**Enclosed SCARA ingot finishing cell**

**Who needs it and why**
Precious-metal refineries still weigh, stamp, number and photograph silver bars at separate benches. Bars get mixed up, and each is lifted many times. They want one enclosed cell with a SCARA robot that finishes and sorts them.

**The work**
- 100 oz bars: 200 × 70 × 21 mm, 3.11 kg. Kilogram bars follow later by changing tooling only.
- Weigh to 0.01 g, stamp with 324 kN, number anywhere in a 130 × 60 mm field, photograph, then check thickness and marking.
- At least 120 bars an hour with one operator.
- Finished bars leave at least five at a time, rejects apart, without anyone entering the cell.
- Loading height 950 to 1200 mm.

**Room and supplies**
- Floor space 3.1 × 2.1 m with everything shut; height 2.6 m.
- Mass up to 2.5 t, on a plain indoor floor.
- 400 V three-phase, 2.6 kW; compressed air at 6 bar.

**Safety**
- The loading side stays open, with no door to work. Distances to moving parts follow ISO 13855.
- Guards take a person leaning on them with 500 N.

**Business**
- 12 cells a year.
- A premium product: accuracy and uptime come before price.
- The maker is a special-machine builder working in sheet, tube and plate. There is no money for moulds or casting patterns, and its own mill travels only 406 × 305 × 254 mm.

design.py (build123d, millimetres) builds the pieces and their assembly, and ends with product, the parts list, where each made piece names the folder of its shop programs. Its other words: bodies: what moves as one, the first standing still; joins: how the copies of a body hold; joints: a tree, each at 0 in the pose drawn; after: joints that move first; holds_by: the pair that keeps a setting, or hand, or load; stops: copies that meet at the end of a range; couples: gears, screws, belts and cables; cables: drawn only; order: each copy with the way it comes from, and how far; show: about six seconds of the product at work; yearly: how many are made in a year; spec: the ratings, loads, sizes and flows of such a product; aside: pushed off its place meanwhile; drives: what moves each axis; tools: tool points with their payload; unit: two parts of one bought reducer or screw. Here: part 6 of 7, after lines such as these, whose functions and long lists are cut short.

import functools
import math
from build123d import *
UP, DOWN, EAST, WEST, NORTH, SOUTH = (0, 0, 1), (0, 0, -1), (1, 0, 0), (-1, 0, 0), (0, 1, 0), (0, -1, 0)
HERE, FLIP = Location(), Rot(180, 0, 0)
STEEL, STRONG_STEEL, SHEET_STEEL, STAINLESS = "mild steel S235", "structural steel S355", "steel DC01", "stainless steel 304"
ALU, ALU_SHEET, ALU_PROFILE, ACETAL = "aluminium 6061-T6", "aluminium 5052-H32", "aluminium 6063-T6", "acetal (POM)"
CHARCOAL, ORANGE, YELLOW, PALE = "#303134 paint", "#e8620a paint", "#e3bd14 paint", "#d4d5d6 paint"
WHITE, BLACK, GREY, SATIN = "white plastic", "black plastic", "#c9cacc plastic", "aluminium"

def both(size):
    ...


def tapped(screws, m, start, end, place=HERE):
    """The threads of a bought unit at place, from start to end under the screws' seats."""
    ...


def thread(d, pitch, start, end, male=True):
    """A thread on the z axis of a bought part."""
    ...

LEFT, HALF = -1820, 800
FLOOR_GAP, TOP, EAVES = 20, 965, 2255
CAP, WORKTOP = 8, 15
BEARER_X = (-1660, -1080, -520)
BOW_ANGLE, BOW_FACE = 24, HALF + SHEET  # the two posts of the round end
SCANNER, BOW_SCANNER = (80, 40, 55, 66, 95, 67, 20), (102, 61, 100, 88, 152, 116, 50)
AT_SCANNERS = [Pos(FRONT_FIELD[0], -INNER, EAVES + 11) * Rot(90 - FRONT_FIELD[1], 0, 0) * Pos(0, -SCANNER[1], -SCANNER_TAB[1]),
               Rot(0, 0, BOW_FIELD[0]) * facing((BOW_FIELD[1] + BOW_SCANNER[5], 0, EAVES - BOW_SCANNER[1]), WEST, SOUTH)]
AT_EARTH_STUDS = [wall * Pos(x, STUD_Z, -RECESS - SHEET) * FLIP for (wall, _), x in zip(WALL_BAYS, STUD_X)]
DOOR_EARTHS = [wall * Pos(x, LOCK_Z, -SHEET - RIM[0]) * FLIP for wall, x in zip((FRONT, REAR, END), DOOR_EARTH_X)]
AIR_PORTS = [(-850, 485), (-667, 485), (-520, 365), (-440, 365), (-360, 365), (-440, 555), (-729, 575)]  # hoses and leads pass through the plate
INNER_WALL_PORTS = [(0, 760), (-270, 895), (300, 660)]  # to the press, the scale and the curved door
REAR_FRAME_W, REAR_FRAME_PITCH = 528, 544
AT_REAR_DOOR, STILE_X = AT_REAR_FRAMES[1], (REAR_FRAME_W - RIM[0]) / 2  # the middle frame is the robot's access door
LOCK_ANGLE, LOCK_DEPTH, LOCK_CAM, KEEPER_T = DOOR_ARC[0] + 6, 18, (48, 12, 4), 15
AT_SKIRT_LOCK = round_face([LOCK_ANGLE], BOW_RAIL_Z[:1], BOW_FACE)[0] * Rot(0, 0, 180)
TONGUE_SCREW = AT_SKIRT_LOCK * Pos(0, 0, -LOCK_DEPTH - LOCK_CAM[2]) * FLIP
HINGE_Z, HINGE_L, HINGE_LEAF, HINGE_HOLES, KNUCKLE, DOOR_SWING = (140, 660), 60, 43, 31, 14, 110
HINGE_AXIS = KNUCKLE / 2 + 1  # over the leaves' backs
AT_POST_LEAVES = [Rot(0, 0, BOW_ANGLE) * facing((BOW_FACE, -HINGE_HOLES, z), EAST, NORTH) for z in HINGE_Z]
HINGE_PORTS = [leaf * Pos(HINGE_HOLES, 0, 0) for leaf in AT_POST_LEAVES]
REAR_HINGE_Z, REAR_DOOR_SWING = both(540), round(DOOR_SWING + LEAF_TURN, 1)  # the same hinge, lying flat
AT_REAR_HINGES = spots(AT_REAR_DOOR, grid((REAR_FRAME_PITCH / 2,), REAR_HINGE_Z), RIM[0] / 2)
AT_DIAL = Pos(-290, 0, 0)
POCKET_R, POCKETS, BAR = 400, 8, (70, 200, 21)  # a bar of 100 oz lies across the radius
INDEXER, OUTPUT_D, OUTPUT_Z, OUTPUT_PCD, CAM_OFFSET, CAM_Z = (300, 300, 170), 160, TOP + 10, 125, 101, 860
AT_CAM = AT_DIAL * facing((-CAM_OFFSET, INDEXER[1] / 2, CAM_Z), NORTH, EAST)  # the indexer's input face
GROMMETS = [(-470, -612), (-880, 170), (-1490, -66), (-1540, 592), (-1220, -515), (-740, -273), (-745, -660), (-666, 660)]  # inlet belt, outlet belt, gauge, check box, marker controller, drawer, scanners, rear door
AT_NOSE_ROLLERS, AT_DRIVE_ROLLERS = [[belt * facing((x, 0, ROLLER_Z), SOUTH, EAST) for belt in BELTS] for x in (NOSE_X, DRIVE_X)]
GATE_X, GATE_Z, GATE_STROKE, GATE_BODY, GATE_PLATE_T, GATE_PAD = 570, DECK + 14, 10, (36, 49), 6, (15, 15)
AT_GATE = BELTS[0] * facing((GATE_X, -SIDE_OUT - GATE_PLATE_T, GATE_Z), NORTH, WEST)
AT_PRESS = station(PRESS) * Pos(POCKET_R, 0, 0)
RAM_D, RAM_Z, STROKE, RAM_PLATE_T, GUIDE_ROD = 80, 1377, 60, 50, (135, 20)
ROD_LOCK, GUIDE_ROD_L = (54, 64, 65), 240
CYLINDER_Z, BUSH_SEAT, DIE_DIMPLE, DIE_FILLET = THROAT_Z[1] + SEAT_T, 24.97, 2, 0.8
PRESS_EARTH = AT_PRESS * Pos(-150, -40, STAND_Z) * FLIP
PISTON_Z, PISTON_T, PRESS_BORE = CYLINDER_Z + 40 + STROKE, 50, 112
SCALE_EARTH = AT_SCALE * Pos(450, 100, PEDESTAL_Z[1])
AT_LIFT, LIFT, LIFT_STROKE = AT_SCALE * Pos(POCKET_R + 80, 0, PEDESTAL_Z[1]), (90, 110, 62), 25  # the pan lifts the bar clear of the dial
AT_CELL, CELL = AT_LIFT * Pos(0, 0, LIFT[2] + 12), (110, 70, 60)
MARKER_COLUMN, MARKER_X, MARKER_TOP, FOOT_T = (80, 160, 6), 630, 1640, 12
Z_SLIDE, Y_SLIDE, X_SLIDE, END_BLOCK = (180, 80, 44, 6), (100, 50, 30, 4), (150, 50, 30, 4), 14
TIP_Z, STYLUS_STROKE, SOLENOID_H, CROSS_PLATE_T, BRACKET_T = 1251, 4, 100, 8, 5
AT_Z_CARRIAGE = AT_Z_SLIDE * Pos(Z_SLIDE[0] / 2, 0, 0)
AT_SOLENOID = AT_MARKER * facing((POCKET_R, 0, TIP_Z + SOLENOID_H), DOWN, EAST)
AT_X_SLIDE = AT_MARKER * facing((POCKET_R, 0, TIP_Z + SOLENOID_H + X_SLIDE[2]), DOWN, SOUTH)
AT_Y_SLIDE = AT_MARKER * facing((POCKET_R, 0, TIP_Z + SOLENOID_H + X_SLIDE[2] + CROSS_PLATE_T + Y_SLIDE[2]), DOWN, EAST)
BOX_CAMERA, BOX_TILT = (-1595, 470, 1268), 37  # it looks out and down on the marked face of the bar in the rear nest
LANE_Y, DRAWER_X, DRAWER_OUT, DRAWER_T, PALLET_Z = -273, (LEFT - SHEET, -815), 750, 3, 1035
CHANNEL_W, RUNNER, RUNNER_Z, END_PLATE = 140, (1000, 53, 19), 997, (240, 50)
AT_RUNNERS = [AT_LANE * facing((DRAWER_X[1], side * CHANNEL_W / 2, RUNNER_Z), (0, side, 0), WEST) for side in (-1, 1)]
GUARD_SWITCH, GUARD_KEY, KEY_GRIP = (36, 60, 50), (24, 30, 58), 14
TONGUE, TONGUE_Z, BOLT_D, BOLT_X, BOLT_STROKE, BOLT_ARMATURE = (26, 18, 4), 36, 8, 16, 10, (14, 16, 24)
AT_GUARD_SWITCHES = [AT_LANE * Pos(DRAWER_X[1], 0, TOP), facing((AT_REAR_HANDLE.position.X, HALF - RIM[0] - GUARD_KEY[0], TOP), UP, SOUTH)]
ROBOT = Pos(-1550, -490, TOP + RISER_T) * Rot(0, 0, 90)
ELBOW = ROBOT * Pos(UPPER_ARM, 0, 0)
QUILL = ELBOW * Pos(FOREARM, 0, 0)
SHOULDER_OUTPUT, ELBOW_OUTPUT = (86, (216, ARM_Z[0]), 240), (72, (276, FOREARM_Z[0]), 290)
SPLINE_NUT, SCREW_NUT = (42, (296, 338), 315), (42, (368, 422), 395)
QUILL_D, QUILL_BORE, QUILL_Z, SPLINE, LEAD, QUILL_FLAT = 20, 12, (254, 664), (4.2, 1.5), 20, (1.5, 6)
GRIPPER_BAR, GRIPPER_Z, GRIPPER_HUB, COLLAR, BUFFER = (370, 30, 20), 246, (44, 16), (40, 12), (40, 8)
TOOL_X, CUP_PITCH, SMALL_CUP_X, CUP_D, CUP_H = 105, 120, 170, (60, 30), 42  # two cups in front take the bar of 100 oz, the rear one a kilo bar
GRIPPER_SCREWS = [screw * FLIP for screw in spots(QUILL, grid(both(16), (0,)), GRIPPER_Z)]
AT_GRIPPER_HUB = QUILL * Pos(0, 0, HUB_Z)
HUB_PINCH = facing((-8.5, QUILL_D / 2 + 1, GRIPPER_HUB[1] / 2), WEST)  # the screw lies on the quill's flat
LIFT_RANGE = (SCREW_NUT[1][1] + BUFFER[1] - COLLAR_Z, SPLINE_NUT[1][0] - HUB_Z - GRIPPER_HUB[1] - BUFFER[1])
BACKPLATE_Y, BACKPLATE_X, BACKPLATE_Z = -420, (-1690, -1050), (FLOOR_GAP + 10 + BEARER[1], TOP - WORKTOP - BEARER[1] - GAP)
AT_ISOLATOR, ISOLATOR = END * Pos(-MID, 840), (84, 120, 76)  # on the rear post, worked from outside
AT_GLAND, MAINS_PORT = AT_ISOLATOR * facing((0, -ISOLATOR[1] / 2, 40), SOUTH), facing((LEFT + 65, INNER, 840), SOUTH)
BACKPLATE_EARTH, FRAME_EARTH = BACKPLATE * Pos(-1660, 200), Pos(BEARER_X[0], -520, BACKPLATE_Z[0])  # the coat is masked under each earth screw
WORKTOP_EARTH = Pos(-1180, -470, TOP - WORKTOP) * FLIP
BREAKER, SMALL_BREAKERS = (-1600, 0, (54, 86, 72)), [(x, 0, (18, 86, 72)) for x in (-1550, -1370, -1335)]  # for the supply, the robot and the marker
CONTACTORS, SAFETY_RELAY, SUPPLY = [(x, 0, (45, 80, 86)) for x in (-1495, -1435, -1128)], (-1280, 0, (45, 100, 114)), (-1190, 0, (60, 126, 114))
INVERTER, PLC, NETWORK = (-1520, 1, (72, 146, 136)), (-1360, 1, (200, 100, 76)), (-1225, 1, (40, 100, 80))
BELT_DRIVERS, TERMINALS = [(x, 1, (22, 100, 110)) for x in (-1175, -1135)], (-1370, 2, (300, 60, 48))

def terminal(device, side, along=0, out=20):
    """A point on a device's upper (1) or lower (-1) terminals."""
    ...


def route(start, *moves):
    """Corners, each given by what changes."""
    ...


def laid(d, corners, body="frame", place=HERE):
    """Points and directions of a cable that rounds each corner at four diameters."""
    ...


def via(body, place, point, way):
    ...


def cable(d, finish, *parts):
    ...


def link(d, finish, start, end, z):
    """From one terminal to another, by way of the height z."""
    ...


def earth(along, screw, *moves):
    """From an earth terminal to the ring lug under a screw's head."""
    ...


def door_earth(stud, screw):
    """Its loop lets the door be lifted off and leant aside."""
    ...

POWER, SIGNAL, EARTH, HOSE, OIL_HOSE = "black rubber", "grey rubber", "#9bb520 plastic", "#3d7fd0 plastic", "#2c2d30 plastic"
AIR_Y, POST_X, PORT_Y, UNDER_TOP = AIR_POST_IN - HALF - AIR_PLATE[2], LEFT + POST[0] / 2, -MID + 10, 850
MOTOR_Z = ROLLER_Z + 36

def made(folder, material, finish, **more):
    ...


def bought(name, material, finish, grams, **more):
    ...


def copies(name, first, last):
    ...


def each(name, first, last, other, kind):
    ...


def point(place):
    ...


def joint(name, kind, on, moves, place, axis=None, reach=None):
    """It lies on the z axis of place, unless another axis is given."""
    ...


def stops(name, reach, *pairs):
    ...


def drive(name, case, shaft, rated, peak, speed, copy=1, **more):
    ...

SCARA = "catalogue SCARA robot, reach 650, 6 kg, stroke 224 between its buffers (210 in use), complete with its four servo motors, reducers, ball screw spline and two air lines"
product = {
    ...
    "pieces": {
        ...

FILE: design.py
        "Conduit fitting": bought(SCARA, "pa66", BLACK, 16),
        "Spline nut": bought(SCARA, "bearing steel", "ground steel", 340),
        "Screw nut": bought(SCARA, "bearing steel", "ground steel", 400),
        "Quill": bought(SCARA, "bearing steel", "chrome", 680),
        "Quill buffer": bought(SCARA, "rubber", "black rubber", 9),
        "Gripper bar": made("gripper_bar", ALU, SATIN),
        "Gripper hub": bought("slit clamping flange for a shaft of 20, 44 x 16, with two M5", "aluminium", "#d98a3d paint", 48, threads=tapped([HUB_PINCH], 5, 9.5, 26) + tapped(GRIPPER_SCREWS, 5, GRIPPER_BAR[2], GRIPPER_BAR[2] + GRIPPER_HUB[1], AT_GRIPPER_HUB)),
        "Gripper screw": {"bought": "ISO4762 M5x35"},
        "Tee stem": bought("suction cup holder M10 with two side ports and barbed nipple", "aluminium", SATIN, 16, threads=thread(10, 1.5, 0, 14)),
        "Cup stem": bought("suction cup holder M10 with side port and barbed nipple", "aluminium", SATIN, 14, threads=thread(10, 1.5, 0, 14)),
        "Large cup": bought("bellows suction cup 60, push-on, 134 N at -0.85 bar", "silicone rubber", "#9a9da2 rubber", 12),
        "Small cup": bought("flat suction cup 30, push-on, 49 N at -0.85 bar", "silicone rubber", "#9a9da2 rubber", 3),
        "Robot bolt": {"bought": "ISO4762 M10x75"},
        "Front flange": made("front_flange", STEEL, CHARCOAL),
        "End flange": made("end_flange", STEEL, CHARCOAL),
        "Rear flange": made("rear_flange", STEEL, CHARCOAL),
        "Roof ring": made("roof_ring", STEEL, CHARCOAL),
        "Stub": made("stub", STEEL, CHARCOAL),
        "Stub tab": made("stub_tab", STEEL, CHARCOAL),
        "Scanner tab": made("scanner_tab", STEEL, CHARCOAL),
        "Safety scanner": bought("safety laser scanner 24 V 6 W, type 3, 270 degrees, 60 ms, resolution 30 to 1.8 m and 50 to 3 m, for upright fields with a reference contour", "aluminium", CHARCOAL, 800),
        "Bow safety scanner": bought("safety laser scanner 24 V 8 W, type 3, 275 degrees, 62 ms, resolution 30 to 2.5 m, for upright fields with a reference contour", "aluminium", CHARCOAL, 1500),
        "Ring cover": made("ring_cover", STAINLESS, "stainless steel"),
        "Front rim": made("front_rim", STEEL, CHARCOAL),
        "End rim": made("end_rim", STEEL, CHARCOAL),
        "Rear rim": made("rear_rim", STEEL, CHARCOAL),
        "Rim bow": made("rim_bow", STEEL, CHARCOAL),
        "Roof beam": made("roof_beam", STEEL, CHARCOAL),
        "Roof bar": made("roof_bar", STEEL, CHARCOAL),
        "Bow bar": made("bow_bar", STEEL, CHARCOAL),
        "Window pane": made("window_pane", "PC", "clear"),
        "Window frame": made("window_frame", SHEET_STEEL, "#1f2022 paint"),
        "Window screw": {"bought": "ISO7380 M5x18"},
        "Stile": made("stile", ALU_PROFILE, SATIN),
        "Door stile": made("door_stile", ALU_PROFILE, SATIN),
        "Frame rail": made("frame_rail", ALU_PROFILE, SATIN),
        "Rear pane": made("rear_pane", "PC", "clear"),
        "Side pane": made("side_pane", "PC", "clear"),
        "Pane screw": bought("button head screw M5 x 16 with a captive washer of 16", "steel", "zinc steel", 5, threads=thread(5, 0.8, 0, -16)),
        "Roof pane": made("roof_pane", "PC", "clear"),
        "Half-round pane": made("half_round_pane", "PC", "clear"),
        "Door skirt": made("door_skirt", SHEET_STEEL, CHARCOAL),
        "Door rib": made("door_rib", STEEL, CHARCOAL),
        "Cam lock": bought("quarter-turn lock M22 x 18, hexagon socket, with a friction ring", "zinc", "chrome", 40, threads=thread(22, 1.5, -1, -LOCK_DEPTH)),
        "Lock plug": bought("quarter-turn lock M22 x 18, hexagon socket, with a friction ring", "zinc", "chrome", 26, threads=tapped([TONGUE_SCREW], 4, 0.2, 14, AT_SKIRT_LOCK)),
        "Lock nut": bought("lock nut M22 x 1.5", "zinc steel", "zinc steel", 10, threads=thread(22, 1.5, 0, 5, False)),
        "Lock tongue": bought("tongue 48 for a quarter-turn lock, square 6", "zinc steel", "zinc steel", 19),
        "Post leaf": bought("safety hinge 60 x 86 with a guard switch and a stop 105 degrees from flat, zinc die-cast", "zinc", "chrome", 70),
        "Door leaf": bought("safety hinge 60 x 86 with a guard switch and a stop 105 degrees from flat, zinc die-cast", "zinc", "chrome", 60),
        "Rear skirt": made("rear_skirt", SHEET_STEEL, CHARCOAL),
        "Door pane": made("door_pane", "PC", "clear"),
        "Pane frame": made("pane_frame", SHEET_STEEL, CHARCOAL),
        "Rear bow pane": made("rear_bow_pane", "PC", "clear"),
        "Bow pane screw": bought("button head screw M6 x 18 with a captive washer of 20", "steel", "blackened steel", 9, threads=thread(6, 1, 0, -18)),
        "Short door": made("short_door", SHEET_STEEL, CHARCOAL),
        "Short upper strip": made("short_upper_strip", SHEET_STEEL, ORANGE),
        "Short lower strip": made("short_lower_strip", SHEET_STEEL, ORANGE),
        "Short sill": made("short_sill", STAINLESS, "brushed stainless steel"),
        "Short fascia": made("short_fascia", SHEET_STEEL, CHARCOAL),
        "Air door": made("air_door", SHEET_STEEL, CHARCOAL),
        "Air frame": made("air_frame", STEEL, CHARCOAL),
        "Air frame screw": {"bought": "ISO7380 M4x6", "finish": "blackened steel"},
        "Long door": made("long_door", SHEET_STEEL, CHARCOAL),
        "Long upper strip": made("long_upper_strip", SHEET_STEEL, ORANGE),
        "Long lower strip": made("long_lower_strip", SHEET_STEEL, ORANGE),
        "Long sill": made("long_sill", STAINLESS, "brushed stainless steel"),
        "Long fascia": made("long_fascia", SHEET_STEEL, CHARCOAL),
        "End door": made("end_door", SHEET_STEEL, CHARCOAL),
        "End upper strip": made("end_upper_strip", SHEET_STEEL, ORANGE),
        "End lower strip": made("end_lower_strip", SHEET_STEEL, ORANGE),
        "End sill": made("end_sill", STAINLESS, "brushed stainless steel"),
        "Earth stud": bought("earthing weld stud M6 x 12, with a flange of 12", "mild steel", "copper", 4, threads=thread(6, 1, 2, 14)),
        "Earth nut": {"bought": "ISO4032 M6"},
        "Isolator": bought("enclosed isolator switch, 4 poles, 400 V 25 A, lockable", "pa66", GREY, 450, threads=[{"male": False, "d": 20, "pitch": 1.5, "from": [0, -ISOLATOR[1] / 2, 40], "to": [0, 12 - ISOLATOR[1] / 2, 40]}]),
        "Mains gland": bought("nylon cable gland M20 x 1.5 without locknut, for a cable of 12", "pa66", BLACK, 10, threads=thread(20, 1.5, 0, -9)),
        "Air plate": made("air_plate", STEEL, CHARCOAL),
        "Air unit": bought("air service unit G1/2: shut-off valve, filter-regulator, monitored dump valve 24 V", "aluminium", "#e2e3e2 paint", 2100),
        "Shut-off knob": bought("air service unit G1/2: shut-off valve, filter-regulator, monitored dump valve 24 V", "pa6", "#45474a plastic", 40),
        "Water trap": bought("air service unit G1/2: shut-off valve, filter-regulator, monitored dump valve 24 V", "pa6", "#45474a plastic", 80),
        "Silencer": bought("air service unit G1/2: shut-off valve, filter-regulator, monitored dump valve 24 V", "pa6", "#45474a plastic", 30),
        "Valve manifold": bought("valve manifold, eight 5/2 valves 24 V 1 W, ports in front and behind, with two vacuum ejectors that hold their vacuum and a vacuum switch on each", "aluminium", SATIN, 1500),
        "Valve coils": bought("valve manifold, eight 5/2 valves 24 V 1 W, ports in front and behind, with two vacuum ejectors that hold their vacuum and a vacuum switch on each", "pa6", "#45474a plastic", 600),
        "Air switch": bought("pressure switch 0 to 10 bar, 24 V", "aluminium", SATIN, 120),
    },
    "bodies": {
        "frame": [],
        "dial": [
            "Indexer flange-1", "Dowel-3", "Index plate-1", "Dial hub-1", *copies("Hub screw", 1, 4), *copies("Dial dowel", 1, 2), "Dial-1", *copies("Magnet", 1, 16), *copies("Insert", 1, 8), *copies("Keeper screw", 1, 16),
            *copies("Bow handle", 1, 4), "Dial pin-1", *copies("Countersunk screw M6x30", 1, 9), *copies("Dial knob", 1, 4),
        ],
        "dial cam": ["Indexer cam-1", "Dial gearmotor shaft-1", "Cam set screw-1"],
        "ram": [
            "Ram-1", "Ram plate-1", "Guide rod-1", "Guide rod screw-1", "Bar sensor-1", "Bar sensor screw-1",
            "Bar sensor screw-2", "Holder flange-1", "Die holder-1", "Holder lock nut-1", *copies("Holder screw", 1, 4), "Die-1", "Stripper-1", "Die knob-1",
        ],
        "scale pan": [
            "Scale lift table-1", "Weigh cell-1", *copies("Cap screw M5x16", 1, 4), "Scale arm-1", "Cap screw M5x16-5", "Cap screw M5x16-6", "Scale pan-1", "Pan screw-1",
            "Pan screw-2", "Pan post-1", "Pan post-2",
        ],
        "gate": ["Gate rod-1", "Gate pad-1"],
        "drawer": [
            "Drawer-1", "Drawer front-1", "Drawer back-1", "Moving runner-1", "Moving runner-2", *copies("Button screw M5x10", 1, 8), "Bow handle-5", "Button screw M6x16-5", "Button screw M6x16-6",
            "Guard key-1", *copies("Rivet nut M6", 74, 79), *copies("Cap screw M6x16", 39, 44), "Pallet-1", "Pallet-2", "Pallet-3", "Silver bar-1", "Silver bar-2",
        ],
        "curved door": ["Door skirt-1", "Door rib-1", "Door rib-2", "Door leaf-1", "Door leaf-2", *copies("Panel screw", 55, 58), *copies("Rivet nut M5", 150, 153), "Cam lock-1", "Lock nut-1"],
        "lock tongue": ["Lock plug-1", "Lock tongue-1", "Button screw M4x12-3"],
        "rear door": [
            "Door stile-1", "Door stile-2", "Frame rail-3", "Frame rail-4", "Rear pane-2", *copies("Pane screw", 5, 8), *copies("Rivet nut M5", 142, 145), "Door leaf-3", "Door leaf-4", *copies("Panel screw", 67, 70),
            *copies("Rivet nut M5", 178, 183), "Guard key-2", "Cap screw M5x25-18", "Cap screw M5x25-19", "Bow handle-6", "Cap screw M6x16-57", "Cap screw M6x16-58",
        ],
        "drawer bolt": ["Guard bolt-1"],
        "rear door bolt": ["Guard bolt-2"],
        "inlet nose roller": ["Nose roller-1", "Belt bearing inner ring-1", "Belt bearing inner ring-2"],
        "outlet nose roller": ["Nose roller-2", "Belt bearing inner ring-3", "Belt bearing inner ring-4"],
        "inlet drive roller": ["Drive roller-1", "Belt bearing inner ring-5", "Belt bearing inner ring-6", "Belt gearmotor shaft-1", "Roller set screw-1"],
        "outlet drive roller": ["Drive roller-2", "Belt bearing inner ring-7", "Belt bearing inner ring-8", "Belt gearmotor shaft-2", "Roller set screw-2"],
        "marker head": [
            "Marker Z carriage-1", "Marker bracket-1", *copies("Cap screw M6x16", 23, 26), "Marker Y slide-1", *copies("Y slide screw", 1, 4), "Marker cover-1",
            *copies("Button screw M5x8", 1, 4), "Marker face-1", *copies("Rivet nut M5", 85, 88), *copies("Panel screw", 17, 20),
        ],
        "marker saddle": ["Marker Y carriage-1", "Cross plate-1", *copies("Countersunk screw M4x16", 11, 14), "Marker X slide-1", *copies("X slide screw", 1, 4)],
        "marker carriage": ["Marker X carriage-1", "Stylus solenoid-1", *copies("Cap screw M4x14", 1, 4)],
        "stylus": ["Stylus-1"],
        "upper arm": ["Upper arm-1"],
        "forearm": ["Forearm-1", "Conduit fitting-2"],
        "spline nut": ["Spline nut-1"],
        "screw nut": ["Screw nut-1"],
        "quill": [
            "Quill-1", "Quill buffer-1", "Quill buffer-2", "Gripper bar-1", "Gripper hub-1", "Gripper screw-1", "Gripper screw-2", "Cup stem-1", "Cup stem-2",
            "Tee stem-1", "Large cup-1", "Large cup-2", "Small cup-1", "Cap screw M5x25-5",
        ],
    },
    # Screws in the gripper, the ram, the dial and the marker's head are set with threadlocker.
    "joins": [
        ["Front post-1", "End plinth-1", "weld"], ["Front post-1", "Plinth-1", "weld"], ["Front post-1", "Lock rail-1", "weld"], ["Front post-1", "End lock rail-1", "weld"],
        ["Front post-1", "Front rail-1", "weld"], ["Front post-1", "End rail-1", "weld"], ["Front post-1", "Transom-1", "weld"], ["Front post-1", "Post cap-1", "weld"],
        ["End plinth-1", "Rear post-1", "weld"], ["Rear post-1", "Plinth-2", "weld"], ["Rear post-1", "Lock rail-2", "weld"], ["Rear post-1", "End lock rail-1", "weld"],
        ["Rear post-1", "Rear rail-1", "weld"], ["Rear post-1", "End rail-1", "weld"], ["Rear post-1", "Post cap-2", "weld"], ["Plinth-1", "Short post-1", "weld"],
        ["Plinth-2", "Bow corner post-1", "weld"], ["Plinth-1", "Floor bearer-1", "weld"], ["Plinth-1", "Floor bearer-2", "weld"], ["Plinth-2", "Floor bearer-1", "weld"],
        ["Plinth-2", "Floor bearer-2", "weld"], ["Plinth-1", "Foot plate-1", "weld"], ["Plinth-1", "Foot plate-3", "weld"], ["Plinth-1", "Foot plate-5", "weld"],
        ["Plinth-2", "Foot plate-2", "weld"], ["Plinth-2", "Foot plate-4", "weld"], ["Plinth-2", "Foot plate-6", "weld"], ["Short post-1", "Lock rail-1", "weld"],
        ["Short post-1", "Front rail-1", "weld"], ["Short post-1", "Post cap-4", "weld"], ["Short post-1", "Floor ring-1", "weld"],
        ["Bow corner post-1", "Lock rail-2", "weld"], ["Bow corner post-1", "Rear rail-1", "weld"], ["Bow corner post-1", "Floor ring-1", "weld"],
        ["Bow corner post-1", "Rear bow-1", "weld"], ["Bow corner post-1", "Rear bow-2", "weld"], ["Bow corner post-1", "Post cap-3", "weld"],
        ["Front rail-1", "Bearer-1", "weld"], ["Front rail-1", "Bearer-2", "weld"], ["Front rail-1", "Bearer-3", "weld"], ["Front rail-1", "Mid post-1", "weld"],
        ["Rear rail-1", "Bearer-1", "weld"], ["Rear rail-1", "Bearer-2", "weld"], ["Rear rail-1", "Bearer-3", "weld"], ["Mid post-1", "Transom-1", "weld"],
        ["Mid post-1", "Jamb cap-2", "weld"], ["Transom-1", "Mullion-1", "weld"], ["Mullion-1", "Jamb cap-1", "weld"], ["Floor ring-1", "Lock post-1", "weld"],
        ["Floor ring-1", "Hinge post-1", "weld"], ["Lock post-1", "Door bow-1", "weld"], ["Lock post-1", "Door keeper-1", "weld"], ["Lock post-1", "Bow post cap-1", "weld"],
        ["Hinge post-1", "Door bow-1", "weld"], ["Hinge post-1", "Rear bow-1", "weld"], ["Hinge post-1", "Rear bow-2", "weld"],
        ["Hinge post-1", "Bow post cap-2", "weld"], ["Stand foot plate-1", "Stand leg-1", "weld"], ["Stand foot plate-1", "Stand leg-2", "weld"],
        ["Stand foot plate-1", "Stand leg-3", "weld"], ["Stand foot plate-1", "Stand leg-4", "weld"], *each("Stand leg", 1, 4, "Stand top-1", "weld"),
        ["Stand top-1", "Rear C plate-1", "weld"], ["Stand top-1", "Front C plate-1", "weld"], ["Rear C plate-1", "Press bed-1", "weld"],
        ["Rear C plate-1", "Head plate-1", "weld"], ["Rear C plate-1", "Back plate-1", "weld"], ["Press bed-1", "Front C plate-1", "weld"],
        ["Head plate-1", "Front C plate-1", "weld"], ["Back plate-1", "Front C plate-1", "weld"], ["Hood front-1", "Hood nose-1", "weld"],
        ["Hood nose-1", "Hood rear-1", "weld"], ["Pedestal foot plate-1", "Pedestal side-1", "weld"],
        ["Pedestal foot plate-1", "Pedestal side-2", "weld"], *each("Pedestal side", 1, 2, "Pedestal top-1", "weld"), ["Pedestal top-1", "Scale cover bracket-1", "weld"],
        ["Scale cover-1", "Scale cheek-1", "weld"], ["Scale cover-1", "Scale cheek-2", "weld"], ["Marker foot-1", "Marker column-1", "weld"], ["Tower foot-1", "Tower-1", "weld"],
        ["Tower-1", "Snout side-1", "weld"], ["Tower-1", "Snout side-2", "weld"], ["Tower-1", "Tower top-1", "weld"],
        *each("Snout side", 1, 2, "Snout lid-1", "weld"), ["Scanner tab-1", "Front flange-1", "weld"], ["Box hood-1", "Box window side-1", "weld"],
        ["Box hood-1", "Box side-1", "weld"], ["Front flange-1", "End flange-1", "weld"], ["Front flange-1", "Roof ring-1", "weld"], ["Front flange-1", "Stub-1", "weld"],
        ["Front flange-1", "Front rim-1", "weld"], ["End flange-1", "Rear flange-1", "weld"], ["End flange-1", "End rim-1", "weld"], ["Rear flange-1", "Roof ring-1", "weld"],
        ["Rear flange-1", "Rear rim-1", "weld"], ["Roof ring-1", "Rim bow-1", "weld"], ["Front rim-1", "End rim-1", "weld"], ["Front rim-1", "Rim bow-1", "weld"],
        ["Front rim-1", "Roof beam-1", "weld"], ["End rim-1", "Rear rim-1", "weld"], ["End rim-1", "Roof bar-1", "weld"], ["End rim-1", "Roof bar-2", "weld"],
        ["Rear rim-1", "Rim bow-1", "weld"], ["Rear rim-1", "Roof beam-1", "weld"], ["Rim bow-1", "Bow bar-1", "weld"], ["Rim bow-1", "Bow bar-2", "weld"],
        ["Roof beam-1", "Roof bar-1", "weld"], ["Roof beam-1", "Roof bar-2", "weld"], ["Roof beam-1", "Bow bar-1", "weld"], ["Roof beam-1", "Bow bar-2", "weld"],
        ["Stile-1", "Frame rail-1", "weld"], ["Stile-1", "Frame rail-2", "weld"], ["Stile-2", "Frame rail-1", "weld"], ["Stile-2", "Frame rail-2", "weld"],
        *[[stile, f"Frame rail-{k}", "weld"] for stile in ("Door stile-1", "Door stile-2") for k in (3, 4)],
        *[[stile, f"Frame rail-{k}", "weld"] for stile in ("Door stile-3", "Stile-3") for k in (5, 6)],
        *each("Air post", 1, 2, "Plinth-1", "weld"), *each("Air post", 1, 2, "Front rail-1", "weld"), *each("Door rib", 1, 2, "Door skirt-1", "weld"), *each("Stub tab", 1, 2, "Stub-1", "weld"),
        ["Drawer front-1", "Drawer-1", "weld"], ["Drawer back-1", "Drawer-1", "weld"],
        *[[f"Earth stud-{k}", door, "weld"] for k, door in enumerate(("Short door-1", "Short door-2", "Air door-1", "Long door-1", "End door-1"), 1)],
        *each("Dowel", 1, 2, "Indexer-1", "press"), ["Dowel-3", "Indexer flange-1", "press"], *each("Dowel", 4, 5, "Head plate-1", "press"), *each("Dowel", 6, 9, "Riser-1", "press"), *each("Dowel", 10, 11, "Worktop-1", "press"),
        ["Stripper-1", "Die-1", "press"], ["Index plate-1", "Dial-1", "glue"],
        ["Gripper hub-1", "Quill-1", "clamp"], *each("Quill buffer", 1, 2, "Quill-1", "press"),
        *each("Pallet", 1, 3, "Drawer-1", "rests"),
        *each("Grommet", 1, 3, "Inner wall-1", "press"), *each("Grommet", 4, 5, "Front post-1", "press"), ["Grommet-6", "Rear post-1", "press"], ["Grommet-15", "Hinge post-1", "press"],
        ["Short lower strip-1", "Short door-1", "glue"], ["Short lower strip-2", "Short door-2", "glue"], ["Short sill-1", "Short door-1", "glue"],
        ["Short sill-2", "Short door-2", "glue"], ["Long lower strip-1", "Air door-1", "glue"], ["Long sill-1", "Air door-1", "glue"],
        ["Long lower strip-2", "Long door-1", "glue"], ["Long sill-2", "Long door-1", "glue"], ["End lower strip-1", "End door-1", "glue"], ["End sill-1", "End door-1", "glue"],
        *each("Grommet", 7, 14, "Worktop-1", "press"), *each("Dial dowel", 1, 2, "Dial hub-1", "press"), *each("Magnet", 1, 16, "Dial-1", "glue"), ["Keeper screw-1", "Magnet-1", "magnet"],
        ["Keeper screw-2", "Magnet-2", "magnet"], ["Keeper screw-3", "Magnet-3", "magnet"], ["Keeper screw-4", "Magnet-4", "magnet"], ["Keeper screw-5", "Magnet-5", "magnet"],
        ["Keeper screw-6", "Magnet-6", "magnet"], ["Keeper screw-7", "Magnet-7", "magnet"], ["Keeper screw-8", "Magnet-8", "magnet"], ["Keeper screw-9", "Magnet-9", "magnet"],
        ["Keeper screw-10", "Magnet-10", "magnet"], ["Keeper screw-11", "Magnet-11", "magnet"], ["Keeper screw-12", "Magnet-12", "magnet"],
        ["Keeper screw-13", "Magnet-13", "magnet"], ["Keeper screw-14", "Magnet-14", "magnet"], ["Keeper screw-15", "Magnet-15", "magnet"],
        ["Keeper screw-16", "Magnet-16", "magnet"], *each("Belt bearing inner ring", 1, 2, "Nose roller-1", "press"),
        *each("Belt bearing inner ring", 3, 4, "Nose roller-2", "press"),
        *each("Belt bearing inner ring", 5, 6, "Drive roller-1", "press"), *each("Belt bearing inner ring", 7, 8, "Drive roller-2", "press"),
        ["Guide bush-1", "Head plate-1", "press"], ["Front band-1", "Hood front-1", "glue"],
        ["Rear band-1", "Hood rear-1", "glue"], ["Nose band-1", "Hood nose-1", "glue"], *each("Recessed pull", 1, 2, "Stand panel-1", "snap"),
        *each("Recessed pull", 3, 4, "Stand panel-2", "snap"), ["Name plate-1", "Scale cover-1", "glue"], *each("Silver bar", 1, 2, "Pallet-1", "rests"),
        ["Large cup-1", "Tee stem-1", "press"], ["Large cup-2", "Cup stem-1", "press"], ["Small cup-1", "Cup stem-2", "press"], ["Main breaker-1", "DIN rail-1", "clamp"], ["Branch breaker-1", "DIN rail-1", "clamp"],
        *each("Contactor", 1, 3, "DIN rail-1", "clamp"), *each("Branch breaker", 2, 3, "DIN rail-1", "clamp"), ["Safety relay-1", "DIN rail-1", "clamp"],
        ["Power supply-1", "DIN rail-1", "clamp"], ["Inverter-1", "DIN rail-2", "clamp"], ["PLC-1", "DIN rail-2", "clamp"], ["Network switch-1", "DIN rail-2", "clamp"],
        *each("Belt driver", 1, 2, "DIN rail-2", "clamp"), ["Terminals-1", "DIN rail-3", "clamp"],
        *each("Rivet nut M5", 154, 155, "Air post-1", "crimp"), *each("Rivet nut M5", 156, 157, "Air post-2", "crimp"), *each("Rivet nut M5", 43, 48, "Backplate-1", "crimp"),
        *each("Rivet nut M5", 73, 78, "Belt bed-1", "crimp"), *each("Rivet nut M5", 79, 84, "Belt bed-2", "crimp"), *each("Rivet nut M5", 4, 6, "Bow corner post-1", "crimp"),
        *each("Rivet nut M5", 99, 100, "Box camera bracket-1", "crimp"), *each("Rivet nut M5", 95, 96, "Box rail-1", "crimp"),
        *each("Rivet nut M5", 97, 98, "Box rail-2", "crimp"), *each("Rivet nut M5", 89, 90, "Camera bracket-1", "crimp"),
        *each("Rivet nut M5", 39, 42, "Controller tray-1", "crimp"), *each("Rivet nut M5", 150, 153, "Door skirt-1", "crimp"),
        *each("Rivet nut M5", 164, 169, "End flange-1", "crimp"), *each("Rivet nut M5", 158, 163, "End rail-1", "crimp"), *each("Rivet nut M5", 7, 9, "Front post-1", "crimp"),
        *each("Rivet nut M5", 19, 20, "Front post-1", "crimp"), *each("Rivet nut M5", 23, 25, "Front post-1", "crimp"), *each("Rivet nut M5", 32, 34, "Front post-1", "crimp"),
        ["Rivet nut M5-113", "Front rim-1", "crimp"], ["Rivet nut M5-115", "Front rim-1", "crimp"], ["Rivet nut M5-117", "Front rim-1", "crimp"],
        *each("Rivet nut M5", 35, 38, "Hinge post-1", "crimp"), *each("Rivet nut M5", 85, 88, "Marker face-1", "crimp"), *each("Rivet nut M5", 16, 18, "Mid post-1", "crimp"),
        *each("Rivet nut M5", 21, 22, "Mid post-1", "crimp"), *each("Rivet nut M5", 10, 15, "Mullion-1", "crimp"), *each("Rivet nut M5", 26, 28, "Mullion-1", "crimp"),
        *each("Rivet nut M5", 54, 63, "Pedestal side-1", "crimp"), *each("Rivet nut M5", 49, 53, "Pedestal side-2", "crimp"),
        *each("Rivet nut M5", 64, 68, "Pedestal side-2", "crimp"), *each("Rivet nut M5", 29, 31, "Rear post-1", "crimp"), ["Rivet nut M5-126", "Rear rim-1", "crimp"],
        ["Rivet nut M5-128", "Rear rim-1", "crimp"], ["Rivet nut M5-130", "Rear rim-1", "crimp"], *each("Rivet nut M5", 131, 135, "Rim bow-1", "crimp"),
        ["Rivet nut M5-114", "Roof bar-1", "crimp"], ["Rivet nut M5-116", "Roof bar-1", "crimp"], *each("Rivet nut M5", 118, 119, "Roof bar-1", "crimp"),
        ["Rivet nut M5-121", "Roof bar-1", "crimp"], ["Rivet nut M5-123", "Roof bar-1", "crimp"], ["Rivet nut M5-120", "Roof bar-2", "crimp"],
        ["Rivet nut M5-122", "Roof bar-2", "crimp"], *each("Rivet nut M5", 124, 125, "Roof bar-2", "crimp"), ["Rivet nut M5-127", "Roof bar-2", "crimp"],
        ["Rivet nut M5-129", "Roof bar-2", "crimp"], *each("Rivet nut M5", 136, 137, "Roof beam-1", "crimp"), *each("Rivet nut M5", 69, 72, "Scale cover bracket-1", "crimp"),
        *each("Rivet nut M5", 1, 3, "Short post-1", "crimp"), *each("Rivet nut M5", 138, 139, "Stile-1", "crimp"), *each("Rivet nut M5", 140, 141, "Stile-2", "crimp"),
        *each("Rivet nut M5", 142, 143, "Door stile-1", "crimp"), *each("Rivet nut M5", 144, 145, "Door stile-2", "crimp"), *each("Rivet nut M5", 146, 147, "Door stile-3", "crimp"),
        *each("Rivet nut M5", 148, 149, "Stile-3", "crimp"), *each("Rivet nut M5", 91, 94, "Tower back-1", "crimp"), *each("Rivet nut M5", 101, 112, "Window panel-1", "crimp"),
        *each("Rivet nut M5", 170, 173, "Snout front-1", "crimp"), *each("Rivet nut M5", 174, 177, "Door stile-3", "crimp"), *each("Rivet nut M5", 178, 181, "Door stile-2", "crimp"),
        *each("Rivet nut M5", 182, 183, "Door stile-1", "crimp"), *each("Rivet nut M5", 184, 185, "Rear rail-1", "crimp"), *each("Rivet nut M5", 186, 191, "Roof ring-1", "crimp"),
        ["Rivet nut M6-59", "Backplate-1", "crimp"], ["Rivet nut M6-39", "Bearer-1", "crimp"], ["Rivet nut M6-40", "Bearer-2", "crimp"],
        *each("Rivet nut M6", 23, 26, "Door bow-1", "crimp"), *each("Rivet nut M6", 74, 79, "Drawer-1", "crimp"), *each("Rivet nut M6", 9, 10, "End lock rail-1", "crimp"),
        ["Rivet nut M6-48", "End lock rail-1", "crimp"], *each("Rivet nut M6", 57, 58, "End plinth-1", "crimp"), ["Rivet nut M6-37", "Floor bearer-1", "crimp"],
        *each("Rivet nut M6", 41, 42, "Floor bearer-1", "crimp"), ["Rivet nut M6-45", "Floor bearer-1", "crimp"], ["Rivet nut M6-38", "Floor bearer-2", "crimp"],
        *each("Rivet nut M6", 43, 44, "Floor bearer-2", "crimp"), ["Rivet nut M6-19", "Floor ring-1", "crimp"], ["Rivet nut M6-21", "Floor ring-1", "crimp"],
        *each("Rivet nut M6", 11, 12, "Front rail-1", "crimp"), *each("Rivet nut M6", 15, 16, "Front rail-1", "crimp"), *each("Rivet nut M6", 1, 2, "Lock rail-1", "crimp"),
        *each("Rivet nut M6", 5, 6, "Lock rail-1", "crimp"), ["Rivet nut M6-46", "Lock rail-1", "crimp"], *each("Rivet nut M6", 3, 4, "Lock rail-2", "crimp"),
        *each("Rivet nut M6", 7, 8, "Lock rail-2", "crimp"), ["Rivet nut M6-47", "Lock rail-2", "crimp"], *each("Rivet nut M6", 49, 50, "Plinth-1", "crimp"),
        *each("Rivet nut M6", 53, 54, "Plinth-1", "crimp"), *each("Rivet nut M6", 51, 52, "Plinth-2", "crimp"), *each("Rivet nut M6", 55, 56, "Plinth-2", "crimp"),
        ["Rivet nut M6-20", "Rear bow-1", "crimp"], ["Rivet nut M6-22", "Rear bow-1", "crimp"], *each("Rivet nut M6", 27, 30, "Rear bow-2", "crimp"),
        *each("Rivet nut M6", 60, 65, "Rear flange-1", "crimp"), *each("Rivet nut M6", 13, 14, "Rear rail-1", "crimp"), *each("Rivet nut M6", 17, 18, "Rear rail-1", "crimp"),
        *each("Rivet nut M6", 31, 36, "Rear rail-1", "crimp"), *each("Rivet nut M6", 66, 73, "Roof ring-1", "crimp"), *each("Rivet nut M8", 1, 4, "Bearer-1", "crimp"),
        *each("Rivet nut M8", 5, 8, "Bearer-2", "crimp"), *each("Rivet nut M8", 9, 12, "Bearer-3", "crimp"),
    ],
    # The robot's ranges are its own; in the cell, its controller's safe zones keep the arms off the guard, and cut the torque if they are left.
    "joints": [
        joint("shoulder", "hinge", "frame", "upper arm", ROBOT * Pos(0, 0, SHOULDER_OUTPUT[2]), reach=both(145)),
        joint("elbow", "hinge", "upper arm", "forearm", ELBOW * Pos(0, 0, ELBOW_OUTPUT[2]), reach=both(150)),
        joint("roll", "hinge", "forearm", "spline nut", QUILL * Pos(0, 0, SPLINE_NUT[2]), reach=both(360)),
        joint("lift", "slide", "spline nut", "quill", QUILL * Pos(0, 0, SPLINE_NUT[2]), reach=LIFT_RANGE),
        joint("screw nut", "hinge", "forearm", "screw nut", QUILL * Pos(0, 0, SCREW_NUT[2])),
        joint("dial", "hinge", "frame", "dial", AT_DIAL * Pos(0, 0, TOP - WORKTOP - 20)),
        joint("dial cam", "hinge", "frame", "dial cam", AT_CAM),
        *[joint(f"{belt} {end} roller", "hinge", "frame", f"{belt} {end} roller", places[k]) for k, belt in enumerate(("inlet", "outlet")) for end, places in (("drive", AT_DRIVE_ROLLERS), ("nose", AT_NOSE_ROLLERS))],
        joint("ram", "slide", "frame", "ram", AT_PRESS * Pos(0, 0, CYLINDER_Z), DOWN, (0, STROKE)),
        joint("scale lift", "slide", "frame", "scale pan", AT_LIFT * Pos(0, 0, 40), UP, (0, LIFT_STROKE)),
        joint("marker z", "slide", "frame", "marker head", AT_Z_CARRIAGE, DOWN, (0, Z_SLIDE[0])),
        joint("marker y", "slide", "marker head", "marker saddle", AT_Y_SLIDE, NORTH, both(Y_SLIDE[0] / 2)),
        joint("marker x", "slide", "marker saddle", "marker carriage", AT_X_SLIDE, EAST, both(X_SLIDE[0] / 2)),
        joint("stylus", "slide", "marker carriage", "stylus", AT_SOLENOID * Pos(0, 0, 30), DOWN, (0, STYLUS_STROKE)),
        joint("gate", "slide", "frame", "gate", AT_GATE, reach=(0, GATE_STROKE)),
        *[joint(f"{guard} bolt", "slide", "frame", f"{guard} bolt", place * Pos(BOLT_X, 0, BOLT_ARMATURE[2]), DOWN, (0, BOLT_STROKE)) for guard, place in zip(("drawer", "rear door"), AT_GUARD_SWITCHES)],
        {**joint("drawer", "slide", "frame", "drawer", AT_RUNNERS[0] * Pos(DRAWER_OUT, 0, RUNNER[2] / 2), WEST, (0, DRAWER_OUT)), "after": {"drawer bolt": BOLT_STROKE}},
        {**joint("rear door", "hinge", "frame", "rear door", AT_REAR_HINGES[0] * Pos(0, 0, HINGE_AXIS), UP, (0, REAR_DOOR_SWING)), "after": {"rear door bolt": BOLT_STROKE}, "holds_by": "hand"},
        {**joint("door lock", "hinge", "curved door", "lock tongue", AT_SKIRT_LOCK, reach=(0, 90)), "holds_by": ["Cam lock-1", "Lock plug-1"]},
        {**joint("curved door", "hinge", "frame", "curved door", AT_POST_LEAVES[0] * Pos(0, 0, HINGE_AXIS), UP, (0, DOOR_SWING)), "after": {"door lock": 90}, "holds_by": "hand"},
    ],
    "stops": [
        {"joint": "lift", "at": LIFT_RANGE[0], "between": ["Quill buffer-1", "Screw nut-1"]},
        {"joint": "lift", "at": LIFT_RANGE[1], "between": ["Quill buffer-2", "Spline nut-1"]},
        *stops("gate", (0, GATE_STROKE), ("Gate rod", "Gate cylinder")),
        *stops("drawer", (0, DRAWER_OUT), ("Moving runner", "Fixed runner")),
        *stops("door lock", (0, 90), ("Lock tongue", "Cam lock")),
        *stops("curved door", (0, DOOR_SWING), ("Door skirt", "Door keeper"), ("Door leaf", "Post leaf")),
        {"joint": "rear door", "at": 0, "between": ["Guard key-2", "Guard switch-2"]},
        {"joint": "rear door", "at": REAR_DOOR_SWING, "between": ["Door leaf-3", "Post leaf-3"]},
        *[{"joint": f"{guard} bolt", "at": at, "between": [f"Guard bolt-{k}", f"Guard switch-{k}"]} for k, guard in enumerate(("drawer", "rear door"), 1) for at in (0, BOLT_STROKE)],
        *stops("ram", (0, STROKE), ("Ram", "Press cylinder")),
        *stops("scale lift", (0, LIFT_STROKE), ("Scale lift table", "Scale lift")),
        *stops("marker z", (0, Z_SLIDE[0]), ("Marker Z carriage", "Marker Z slide")),
        *stops("marker y", both(Y_SLIDE[0] / 2), ("Marker Y carriage", "Marker Y slide")),
        *stops("marker x", both(X_SLIDE[0] / 2), ("Marker X carriage", "Marker X slide")),
        *stops("stylus", (0, STYLUS_STROKE), ("Stylus", "Stylus solenoid")),
    ],
    "couples": [
        {"follows": "screw nut", "drive": "lift", "ratio": -360 / LEAD, "between": ["Screw nut-1", "Quill-1"], "unit": True},  # it also turns with the roll
        {"follows": "dial cam", "drive": "dial", "ratio": POCKETS, "between": ["Indexer cam-1", "Indexer flange-1"], "unit": True},  # the mean ratio: the cam dwells and locks between the steps
        *[{"follows": f"{belt} nose roller", "drive": f"{belt} drive roller", "between": [f"Nose roller-{k}", f"Drive roller-{k}"], "belt": f"Conveyor belt-{k}"} for k, belt in enumerate(("inlet", "outlet"), 1)],
    ],
    "drives": [
        drive("shoulder", "Robot base", "Upper arm", 63, 137, 400),
        drive("elbow", "Upper arm", "Forearm", 24, 56, 650),
        drive("roll", "Forearm", "Spline nut", 4.2, 12, 2000, brake=True),
        drive("lift", "Forearm", "Screw nut", 190, 550, 1100, brake=True, **{"with": "roll"}),
        drive("dial", "Dial gearmotor", "Dial gearmotor shaft", 150, 250, 18.75, brake=True),  # the inverter holds the motor to 25 Hz: a step takes 2.4 s, so that a worn brake still stops it in time
        drive("inlet drive roller", "Belt gearmotor", "Belt gearmotor shaft", 6, 12, 250),
        drive("outlet drive roller", "Belt gearmotor", "Belt gearmotor shaft", 6, 12, 250, 2),
        drive("ram", "Press cylinder", "Ram", 324000, 324000, 100, brake=True),  # at 100 mm/s on air alone; the full force comes over 10 mm from where the die meets the bar
        drive("gate", "Gate cylinder", "Gate rod", 150, 188, 100),
        drive("scale lift", "Scale lift", "Scale lift table", 290, 480, 50),
        drive("marker z", "Marker Z slide", "Marker Z carriage", 150, 250, 200, brake=True),
        drive("marker y", "Marker Y slide", "Marker Y carriage", 30, 50, 100),
        drive("marker x", "Marker X slide", "Marker X carriage", 30, 50, 100),
        drive("stylus", "Stylus solenoid", "Stylus", 20, 40, 400),
        drive("drawer bolt", "Guard switch", "Guard bolt", 8, 15, 100),
        drive("rear door bolt", "Guard switch", "Guard bolt", 8, 15, 100, 2),
    ],
    # With a load the controller keeps the tool's acceleration to 10 m/s2: the cups then hold over 1.5 times what is asked, and the reducers' bearings stay within their moments.
    "tools": [{"on": "Gripper bar-1", "at": point(QUILL * Pos(TOOL_X, 0, GRIPPER_Z - CUP_H)), "payload_kg": 5.3}],  # 6 kg with the gripper
    # Rails. 400 V, 16 A: isolator, terminals (where neutral and earth end), main breaker, two contactors in series; then the inverter (dial motor and its brake, 1.1 A) and, at 230 V behind
    # a breaker of 6 A each, the robot controller (the robot's servos and brakes by its power cable, its encoders by the other) and the marker controller (three steppers, a brake, home switches, solenoid).
    # A third breaker of 6 A, ahead of the contactors, feeds the supply of 24 V, 20 A. Through fused terminals it feeds PLC, safety relay, screen, buttons, lamp, cameras, weigh cell and sensors;
    # the safety relay feeds the two scanners (0.6 A) and the solenoids of the two guard locks (0.6 A).
    # Through the third contactor it feeds a driver of 8 A for each belt motor (fuses of 10 A), and the coils of the manifold and the press (2 A).
    # Stop. The stop button, the two scanners, the guard locks of drawer and rear door and the hinge switches of both doors go, two channels each, to the safety relay. At once it drops the third contactor,
    # the dump valve, so that the rod lock grips, and the dial's torque and brake, and has the robot brake: from a hand in a field, the dial stands in 0.13 s, ram and robot in 0.25.
    # After 0.5 s it takes the torque off the robot, and drops the two mains contactors. It reports to the PLC, and only the blue button, outside, resets it.
    # Guard locks. Asked at the panel, the cell ends its move and parks the robot; the safety relay draws a bolt only when the contactors have dropped, and nothing restarts until it is home again.
    # Commands. The PLC leads the cycle: over the network to robot controller, marker controller, inverter and cameras, and by wire to belt drivers and valves. It switches the cups for the robot.
    # Earth. Backplate, frame, worktop, press and scale each have a lead from the terminals, and each cabinet door one from the frame.
    # Air at 6 bar: service unit, pressure switch, manifold; press and rod lock, scale lift, gate, an ejector for the large cups and one for the small.
    # Oil: a measuring hose for 630 bar leads from the press cylinder's working chamber to the pressure switch, and a second hose tops the cylinder up from the reservoir.
    "cables": [
        cable(12, POWER, route((*point(AT_GLAND)[:2], 0), point(AT_GLAND))),  # mains

        cable(12, POWER, route(point(AT_ISOLATOR), dict(x=point(MAINS_PORT)[0]), dict(y=BACKPLATE_Y - 26), dict(z=390), dict(x=TERMINALS[0] - 135), terminal(TERMINALS, 1, -135, 26))),  # phases, neutral and earth
        cable(7, POWER, route(terminal(TERMINALS, 1, -118, 12), dict(z=360), dict(x=-1672), dict(z=830), dict(x=BREAKER[0] - 8), terminal(BREAKER, 1, -8, 12))),
        link(7, POWER, terminal(BREAKER, -1, 0, 35), terminal(CONTACTORS[0], -1, 0, 35), 650),
        link(7, POWER, terminal(CONTACTORS[0], 1, -5, 35), terminal(CONTACTORS[1], 1, 5, 35), 820),
        link(7, POWER, terminal(CONTACTORS[1], -1, -10, 35), terminal(INVERTER, 1, 0, 35), 615),
        link(4, POWER, terminal(BREAKER, -1, 14, 15), terminal(SMALL_BREAKERS[0], -1, 0, 15), 675),
        link(5, POWER, terminal(SMALL_BREAKERS[0], 1), terminal(SUPPLY, 1, 20), 850),
        link(5, POWER, terminal(CONTACTORS[1], -1, 10), terminal(SMALL_BREAKERS[1], -1, -4), 660),
        link(4, POWER, terminal(SMALL_BREAKERS[1], -1, 0, 40), terminal(SMALL_BREAKERS[2], -1, 0, 40), 675),
        cable(4, SIGNAL, route(terminal(TERMINALS, 1, -102, 12), dict(z=635), dict(x=SAFETY_RELAY[0] - 15), terminal(SAFETY_RELAY, -1, -15, 12))),  # the relay's fused feed
        cable(4, SIGNAL, [terminal(SAFETY_RELAY, -1, -10, 45), terminal(PLC, 1, 70, 45)]),  # its report and its reset
        link(4, SIGNAL, terminal(SAFETY_RELAY, -1, 0, 62), terminal(INVERTER, 1, 20, 62), 600),  # safe torque off
        cable(5, SIGNAL, route(terminal(SAFETY_RELAY, 1, 16, 72), dict(z=842), dict(x=-998), dict(y=-160), dict(z=220), dict(x=-1150))),  # the robot's safe stop and safe torque off
        cable(4, SIGNAL, route(terminal(SAFETY_RELAY, -1, 15, 72), dict(z=650), dict(x=AIR_PORTS[6][0]), dict(y=-690), dict(z=AIR_PORTS[6][1]), dict(y=AIR_Y - 29))),  # dump valve
        cable(4, SIGNAL, route(point(AT_GUARD_SWITCHES[0] * Pos(GUARD_SWITCH[0], 0, 35)), dict(x=GROMMETS[5][0]), dict(z=874), dict(x=-1015), dict(y=-540), dict(x=SAFETY_RELAY[0] - 16), dict(y=-492), terminal(SAFETY_RELAY, 1, -16, 72))),  # drawer
        cable(4, SIGNAL, laid(4, route((HINGE_HOLES, 0, 0), dict(z=-30), dict(y=HINGE_Z[1] - HINGE_Z[0]), dict(z=0)), "frame", AT_POST_LEAVES[0])),  # from hinge to hinge
        cable(4, SIGNAL, route(point(HINGE_PORTS[1]), (*polar(680, BOW_ANGLE), HINGE_Z[1]), (560, INNER_WALL_PORTS[2][0], HINGE_Z[1]), dict(x=-965), dict(y=-520), dict(z=880), dict(x=SAFETY_RELAY[0] + 8),
                               dict(y=-480), terminal(SAFETY_RELAY, 1, 8, 60))),  # curved door
                               cable(4, SIGNAL, route(point(AT_GUARD_SWITCHES[1] * Pos(GUARD_SWITCH[0], 0, 35)), dict(y=GROMMETS[7][1]), dict(z=882), dict(x=-1005), dict(y=-555), dict(x=SAFETY_RELAY[0] - 8), dict(y=-500),
                                                      terminal(SAFETY_RELAY, 1, -8, 80))),  # rear door's lock
                               cable(4, SIGNAL, laid(4, route((HINGE_HOLES, 0, 0), dict(z=-20), dict(y=REAR_HINGE_Z[1] - REAR_HINGE_Z[0]), dict(z=0)), "frame", AT_REAR_HINGES[0])),  # from hinge to hinge
                               cable(4, SIGNAL, laid(4, route((HINGE_HOLES, 0, 0), dict(z=-20), (REAR_FRAME_PITCH / 2 - STILE_X, TOP + TONGUE_Z + 15 - AT_REAR_HINGES[0].position.Z, -20), dict(z=-82),
                                                              dict(x=GUARD_SWITCH[1] / 2 - STILE_X - REAR_FRAME_PITCH / 2 + 40), dict(x=GUARD_SWITCH[1] / 2 - STILE_X - REAR_FRAME_PITCH / 2, y=TOP + 40 - AT_REAR_HINGES[0].position.Z)), "frame", AT_REAR_HINGES[0])),  # and on to the lock
        cable(5, SIGNAL, route(*[point(AT_SCANNERS[1] * Pos(corner)) for corner in route((BOW_SCANNER[0] / 2, BOW_SCANNER[1] - 15, 25), dict(x=100), dict(z=175))], dict(x=-200), dict(x=-260, y=-620),
                               dict(x=GROMMETS[6][0] + 63), dict(x=GROMMETS[6][0] - 7, y=GROMMETS[6][1] + 3, z=2170), dict(z=856), dict(y=-583), dict(x=SAFETY_RELAY[0] + 8), dict(y=-504),
                               terminal(SAFETY_RELAY, 1, 8, 79))),  # the bow's scanner
        cable(5, SIGNAL, route(point(AT_SCANNERS[0] * Pos(-SCANNER[0] / 2, 25, 25)), dict(x=GROMMETS[6][0] + 70), dict(x=GROMMETS[6][0], y=GROMMETS[6][1], z=2170), dict(z=856), dict(y=-575), dict(x=SAFETY_RELAY[0] + 16), dict(y=-504),
                               terminal(SAFETY_RELAY, 1, 16, 79))),  # the front scanner
        link(4, SIGNAL, terminal(SAFETY_RELAY, 1, -5), terminal(CONTACTORS[1], 1, 15), 815),  # contactor coils
        link(4, SIGNAL, terminal(CONTACTORS[1], 1, -15, 12), terminal(CONTACTORS[0], 1, 10, 12), 802),
        link(4, SIGNAL, terminal(SAFETY_RELAY, 1, 10), terminal(CONTACTORS[2], 1, -12), 830),
        link(6, POWER, terminal(SUPPLY, 1, 0, 48), terminal(CONTACTORS[2], 1, 10, 48), 856),  # switched 24 V
        cable(6, POWER, route(terminal(CONTACTORS[2], -1, 18), dict(z=362), dict(x=TERMINALS[0] + 140), terminal(TERMINALS, 1, 140))),
        link(6, SIGNAL, terminal(SUPPLY, -1, -5), terminal(TERMINALS, 1, 120), 350),  # 24 V
        earth(-140, BACKPLATE_EARTH, dict(z=200), dict(x=-1660)),
        earth(-120, FRAME_EARTH, dict(z=170), dict(y=-520), dict(x=BEARER_X[0])),
        earth(-100, WORKTOP_EARTH, dict(z=230), dict(y=-580), dict(x=-1180), dict(z=820), dict(y=-470, z=880)),
        earth(-80, PRESS_EARTH, dict(z=110), dict(x=-640), dict(y=-40), dict(z=60), dict(x=-40)),
        earth(-60, SCALE_EARTH, dict(z=104), dict(x=-410), dict(y=-275), dict(z=900), dict(x=-40), dict(x=99, y=-247.5)),
        *[door_earth(stud, DOOR_EARTHS[k]) for stud, k in zip(AT_EARTH_STUDS, (0, 1, 0, 1, 2))],
        cable(10, SIGNAL, [terminal(PLC, -1), terminal(TERMINALS, 1, 10)]),  # inputs and outputs
        link(4, SIGNAL, terminal(PLC, 1, 80), terminal(NETWORK, 1), 580),
        *[link(5, POWER, terminal(TERMINALS, 1, along, 30), terminal(driver, -1, 0, 30), z) for driver, along, z in zip(BELT_DRIVERS, (85, 100), (388, 376))],
        *[link(4, SIGNAL, terminal(PLC, 1, along, out), terminal(driver, 1, 0, out), z) for driver, along, out, z in zip(BELT_DRIVERS, (94, 88), (36, 28), (588, 596))],  # run and speed
        link(5, SIGNAL, terminal(NETWORK, 1, -12, 52), terminal(INVERTER, 1, -20, 80), 610),
        cable(5, SIGNAL, route(terminal(NETWORK, 1, 12, 46), dict(z=606), dict(x=-1022), dict(y=-100), dict(z=200), dict(x=-1150))),  # network, robot controller
        cable(5, SIGNAL, route(terminal(NETWORK, 1, 5, 54), dict(z=622), dict(y=-570), dict(z=905), dict(y=GROMMETS[4][1] - 7), dict(z=1060), dict(y=-555))),  # network, marker controller
        cable(8, POWER, route(terminal(SMALL_BREAKERS[1], 1, 0, 40), dict(z=835), dict(x=-1010), dict(y=-200), dict(z=180), dict(x=-1150))),  # robot controller
        cable(9, POWER, route(terminal(INVERTER, -1, 0, 50), dict(z=370), dict(x=-980), dict(y=210), dict(z=685), dict(x=-486))),  # dial motor
        cable(6, POWER, route(terminal(BELT_DRIVERS[0], -1, 0, 70), dict(z=400), dict(x=GROMMETS[0][0]), dict(y=GROMMETS[0][1]), dict(z=MOTOR_Z), dict(y=-765))),  # inlet belt
        cable(6, POWER, route(terminal(BELT_DRIVERS[1], -1, 0, 60), dict(z=415), dict(x=GROMMETS[1][0]), dict(y=GROMMETS[1][1]), dict(z=MOTOR_Z), dict(x=-1055))),  # outlet belt
        cable(5, SIGNAL, route((-1422, -760, 1357), dict(z=1294, y=PORT_Y + 2), dict(x=POST_X + 15, y=PORT_Y + 2), dict(z=607), dict(x=-1660), dict(z=UNDER_TOP + 15), dict(x=SAFETY_RELAY[0]), dict(y=-480), dict(z=790))),  # stop button
        cable(5, SIGNAL, route((-1582, -765, 1458), dict(z=1304, y=PORT_Y + 4), dict(x=POST_X, y=PORT_Y + 4), dict(z=600), dict(x=PLC[0]), dict(y=-465), dict(z=550))),  # screen and buttons
        cable(4, SIGNAL, route((POST_X, -HALF, 2141), dict(y=-770), dict(x=POST_X - 15, y=PORT_Y + 2, z=592), dict(x=-1640), dict(z=200), dict(x=-1500), dict(y=-440), dict(z=260))),  # lamp
        cable(7, POWER, route(terminal(SMALL_BREAKERS[2], 1, 0, 45), dict(z=820), dict(x=-1226, y=GROMMETS[4][1]), dict(z=1080), dict(y=-555))),  # marker controller
        cable(7, SIGNAL, route((-1214, -555, 1080), dict(y=GROMMETS[4][1]), dict(z=UNDER_TOP), dict(x=-900), dict(y=MARKER_X), dict(x=-296), dict(z=1680), dict(y=569), dict(z=1478))),  # marker, Z
        cable(7, SIGNAL, route((-1220, -555, 1095), dict(y=GROMMETS[4][1] + 7), dict(z=UNDER_TOP + 12), dict(x=-885), dict(y=MARKER_X), dict(x=-284), dict(z=1650)), via("frame", HERE, (-245, 610, 1720), (1, -0.5, 0)),
              laid(7, route((-200, 575, 1450), dict(z=1405), dict(y=510), dict(x=-276)), "marker head")),  # marker head
        cable(5, SIGNAL, laid(5, route((-232, 510, 1405), dict(y=400)), "marker head"), via("marker head", HERE, (-194, 327, 1405), EAST),
              laid(5, route((-156, 400, 1405), dict(y=436), dict(z=1363), dict(y=414)), "marker saddle")),  # on to the X stepper and its switch, in a rolling loop
        cable(4, SIGNAL, laid(4, route((-156, 414, 1376), dict(y=432), dict(x=-290)), "marker saddle"), via("marker saddle", HERE, (-395, 432, 1350), DOWN),
              via("marker carriage", HERE, (-290, 419, 1324), EAST)),  # and on to the stylus solenoid, likewise
        cable(5, SIGNAL, route(terminal(NETWORK, -1, -8, 40), dict(z=340), dict(x=-721), dict(y=431), dict(z=1400), dict(x=-591, y=301))),  # tower camera
        cable(5, SIGNAL, route(terminal(NETWORK, -1, 8, 30), dict(z=325), dict(x=-1030), dict(y=GROMMETS[3][1]), dict(x=GROMMETS[3][0]), dict(z=1251), dict(y=448), dict(x=BOX_CAMERA[0] + 25))),  # check camera
        cable(4, SIGNAL, route(terminal(TERMINALS, -1, 130), dict(z=225), dict(x=-995), dict(y=GROMMETS[2][1]), dict(z=500), dict(x=GROMMETS[2][0]), dict(z=1207), dict(x=-1448))),  # thickness sensor
        cable(4, SIGNAL, route(terminal(TERMINALS, -1, 100), dict(z=210), dict(x=GROMMETS[0][0] + 7), dict(y=GROMMETS[0][1]), dict(z=1150), dict(x=-345, y=-459, z=1129), dict(x=-307))),  # bar at the inlet
        cable(4, SIGNAL, route(terminal(TERMINALS, -1, 80), dict(z=195), dict(x=GROMMETS[1][0] + 7), dict(y=GROMMETS[1][1]), dict(z=1135), dict(x=-975, y=40, z=1123), dict(y=17))),  # bar at the outlet
        cable(6, SIGNAL, route(terminal(TERMINALS, -1, 60), dict(z=180), dict(x=-700), dict(y=7), dict(z=760), dict(x=425), dict(z=1975), dict(y=-171), dict(x=432, z=1704))),  # press valves and sensors
        cable(4, SIGNAL, laid(4, route((18, -72, RAM_Z - RAM_PLATE_T - 7), dict(x=60), dict(y=-170)), "ram", AT_PRESS), via("frame", AT_PRESS, (125, -180, 1235), EAST), via("frame", AT_PRESS, (185, -175, 1330), UP),
              via("frame", AT_PRESS, (185, -175, 1572), UP)),  # bar in the press
        cable(4, SIGNAL, laid(4, route((256, -161, 1704), dict(z=1950), dict(y=-15), dict(z=CYLINDER_Z + 45), dict(x=GUIDE_ROD[0] + ROD_LOCK[0] / 2)), "frame", AT_PRESS)),  # the rod lock's switch
        cable(4, SIGNAL, laid(4, route((266, -161, 1704), dict(z=1950), dict(y=-50), dict(z=PISTON_Z + PISTON_T), dict(x=52)), "frame", AT_PRESS)),  # the ram's end sensors
        cable(5, SIGNAL, route(terminal(TERMINALS, -1, 40), dict(z=165), dict(x=-400), dict(y=-265), dict(z=901), dict(x=-70), dict(x=-55, y=-250, z=940)), via("scale pan", AT_CELL, (-CELL[0] / 2, 0, 35), EAST)),  # weigh cell
        cable(4, SIGNAL, route(terminal(TERMINALS, -1, 30), dict(z=158), dict(x=-420), dict(y=INNER_WALL_PORTS[1][0]), dict(z=INNER_WALL_PORTS[1][1]), dict(x=-50), dict(x=10, y=-315))),  # the scale lift's end sensors
        cable(5, SIGNAL, route(terminal(TERMINALS, -1, 20), dict(z=150), dict(x=-391), dict(y=-300), dict(z=CAM_Z + 40), dict(y=-190))),  # dwell sensor
        cable(6, SIGNAL, route(terminal(TERMINALS, -1, 0), dict(z=135), dict(x=AIR_PORTS[2][0]), dict(y=-660), dict(z=AIR_PORTS[2][1]), dict(y=AIR_Y))),  # valve coils
        cable(4, SIGNAL, route(terminal(TERMINALS, -1, -20), dict(z=120), dict(x=-600), dict(y=-690), dict(z=AIR_PORTS[5][1]), dict(x=AIR_PORTS[5][0]), dict(y=AIR_Y))),  # pressure switch
        cable(12, HOSE, route((AIR_PORTS[0][0], -540, 0), dict(z=AIR_PORTS[0][1]), dict(y=AIR_Y - 4))),  # air inlet
        cable(10, HOSE, route((AIR_PORTS[1][0], AIR_Y - 4, AIR_PORTS[1][1]), dict(y=-690), dict(x=AIR_PORTS[3][0], z=AIR_PORTS[3][1]), dict(y=AIR_Y))),
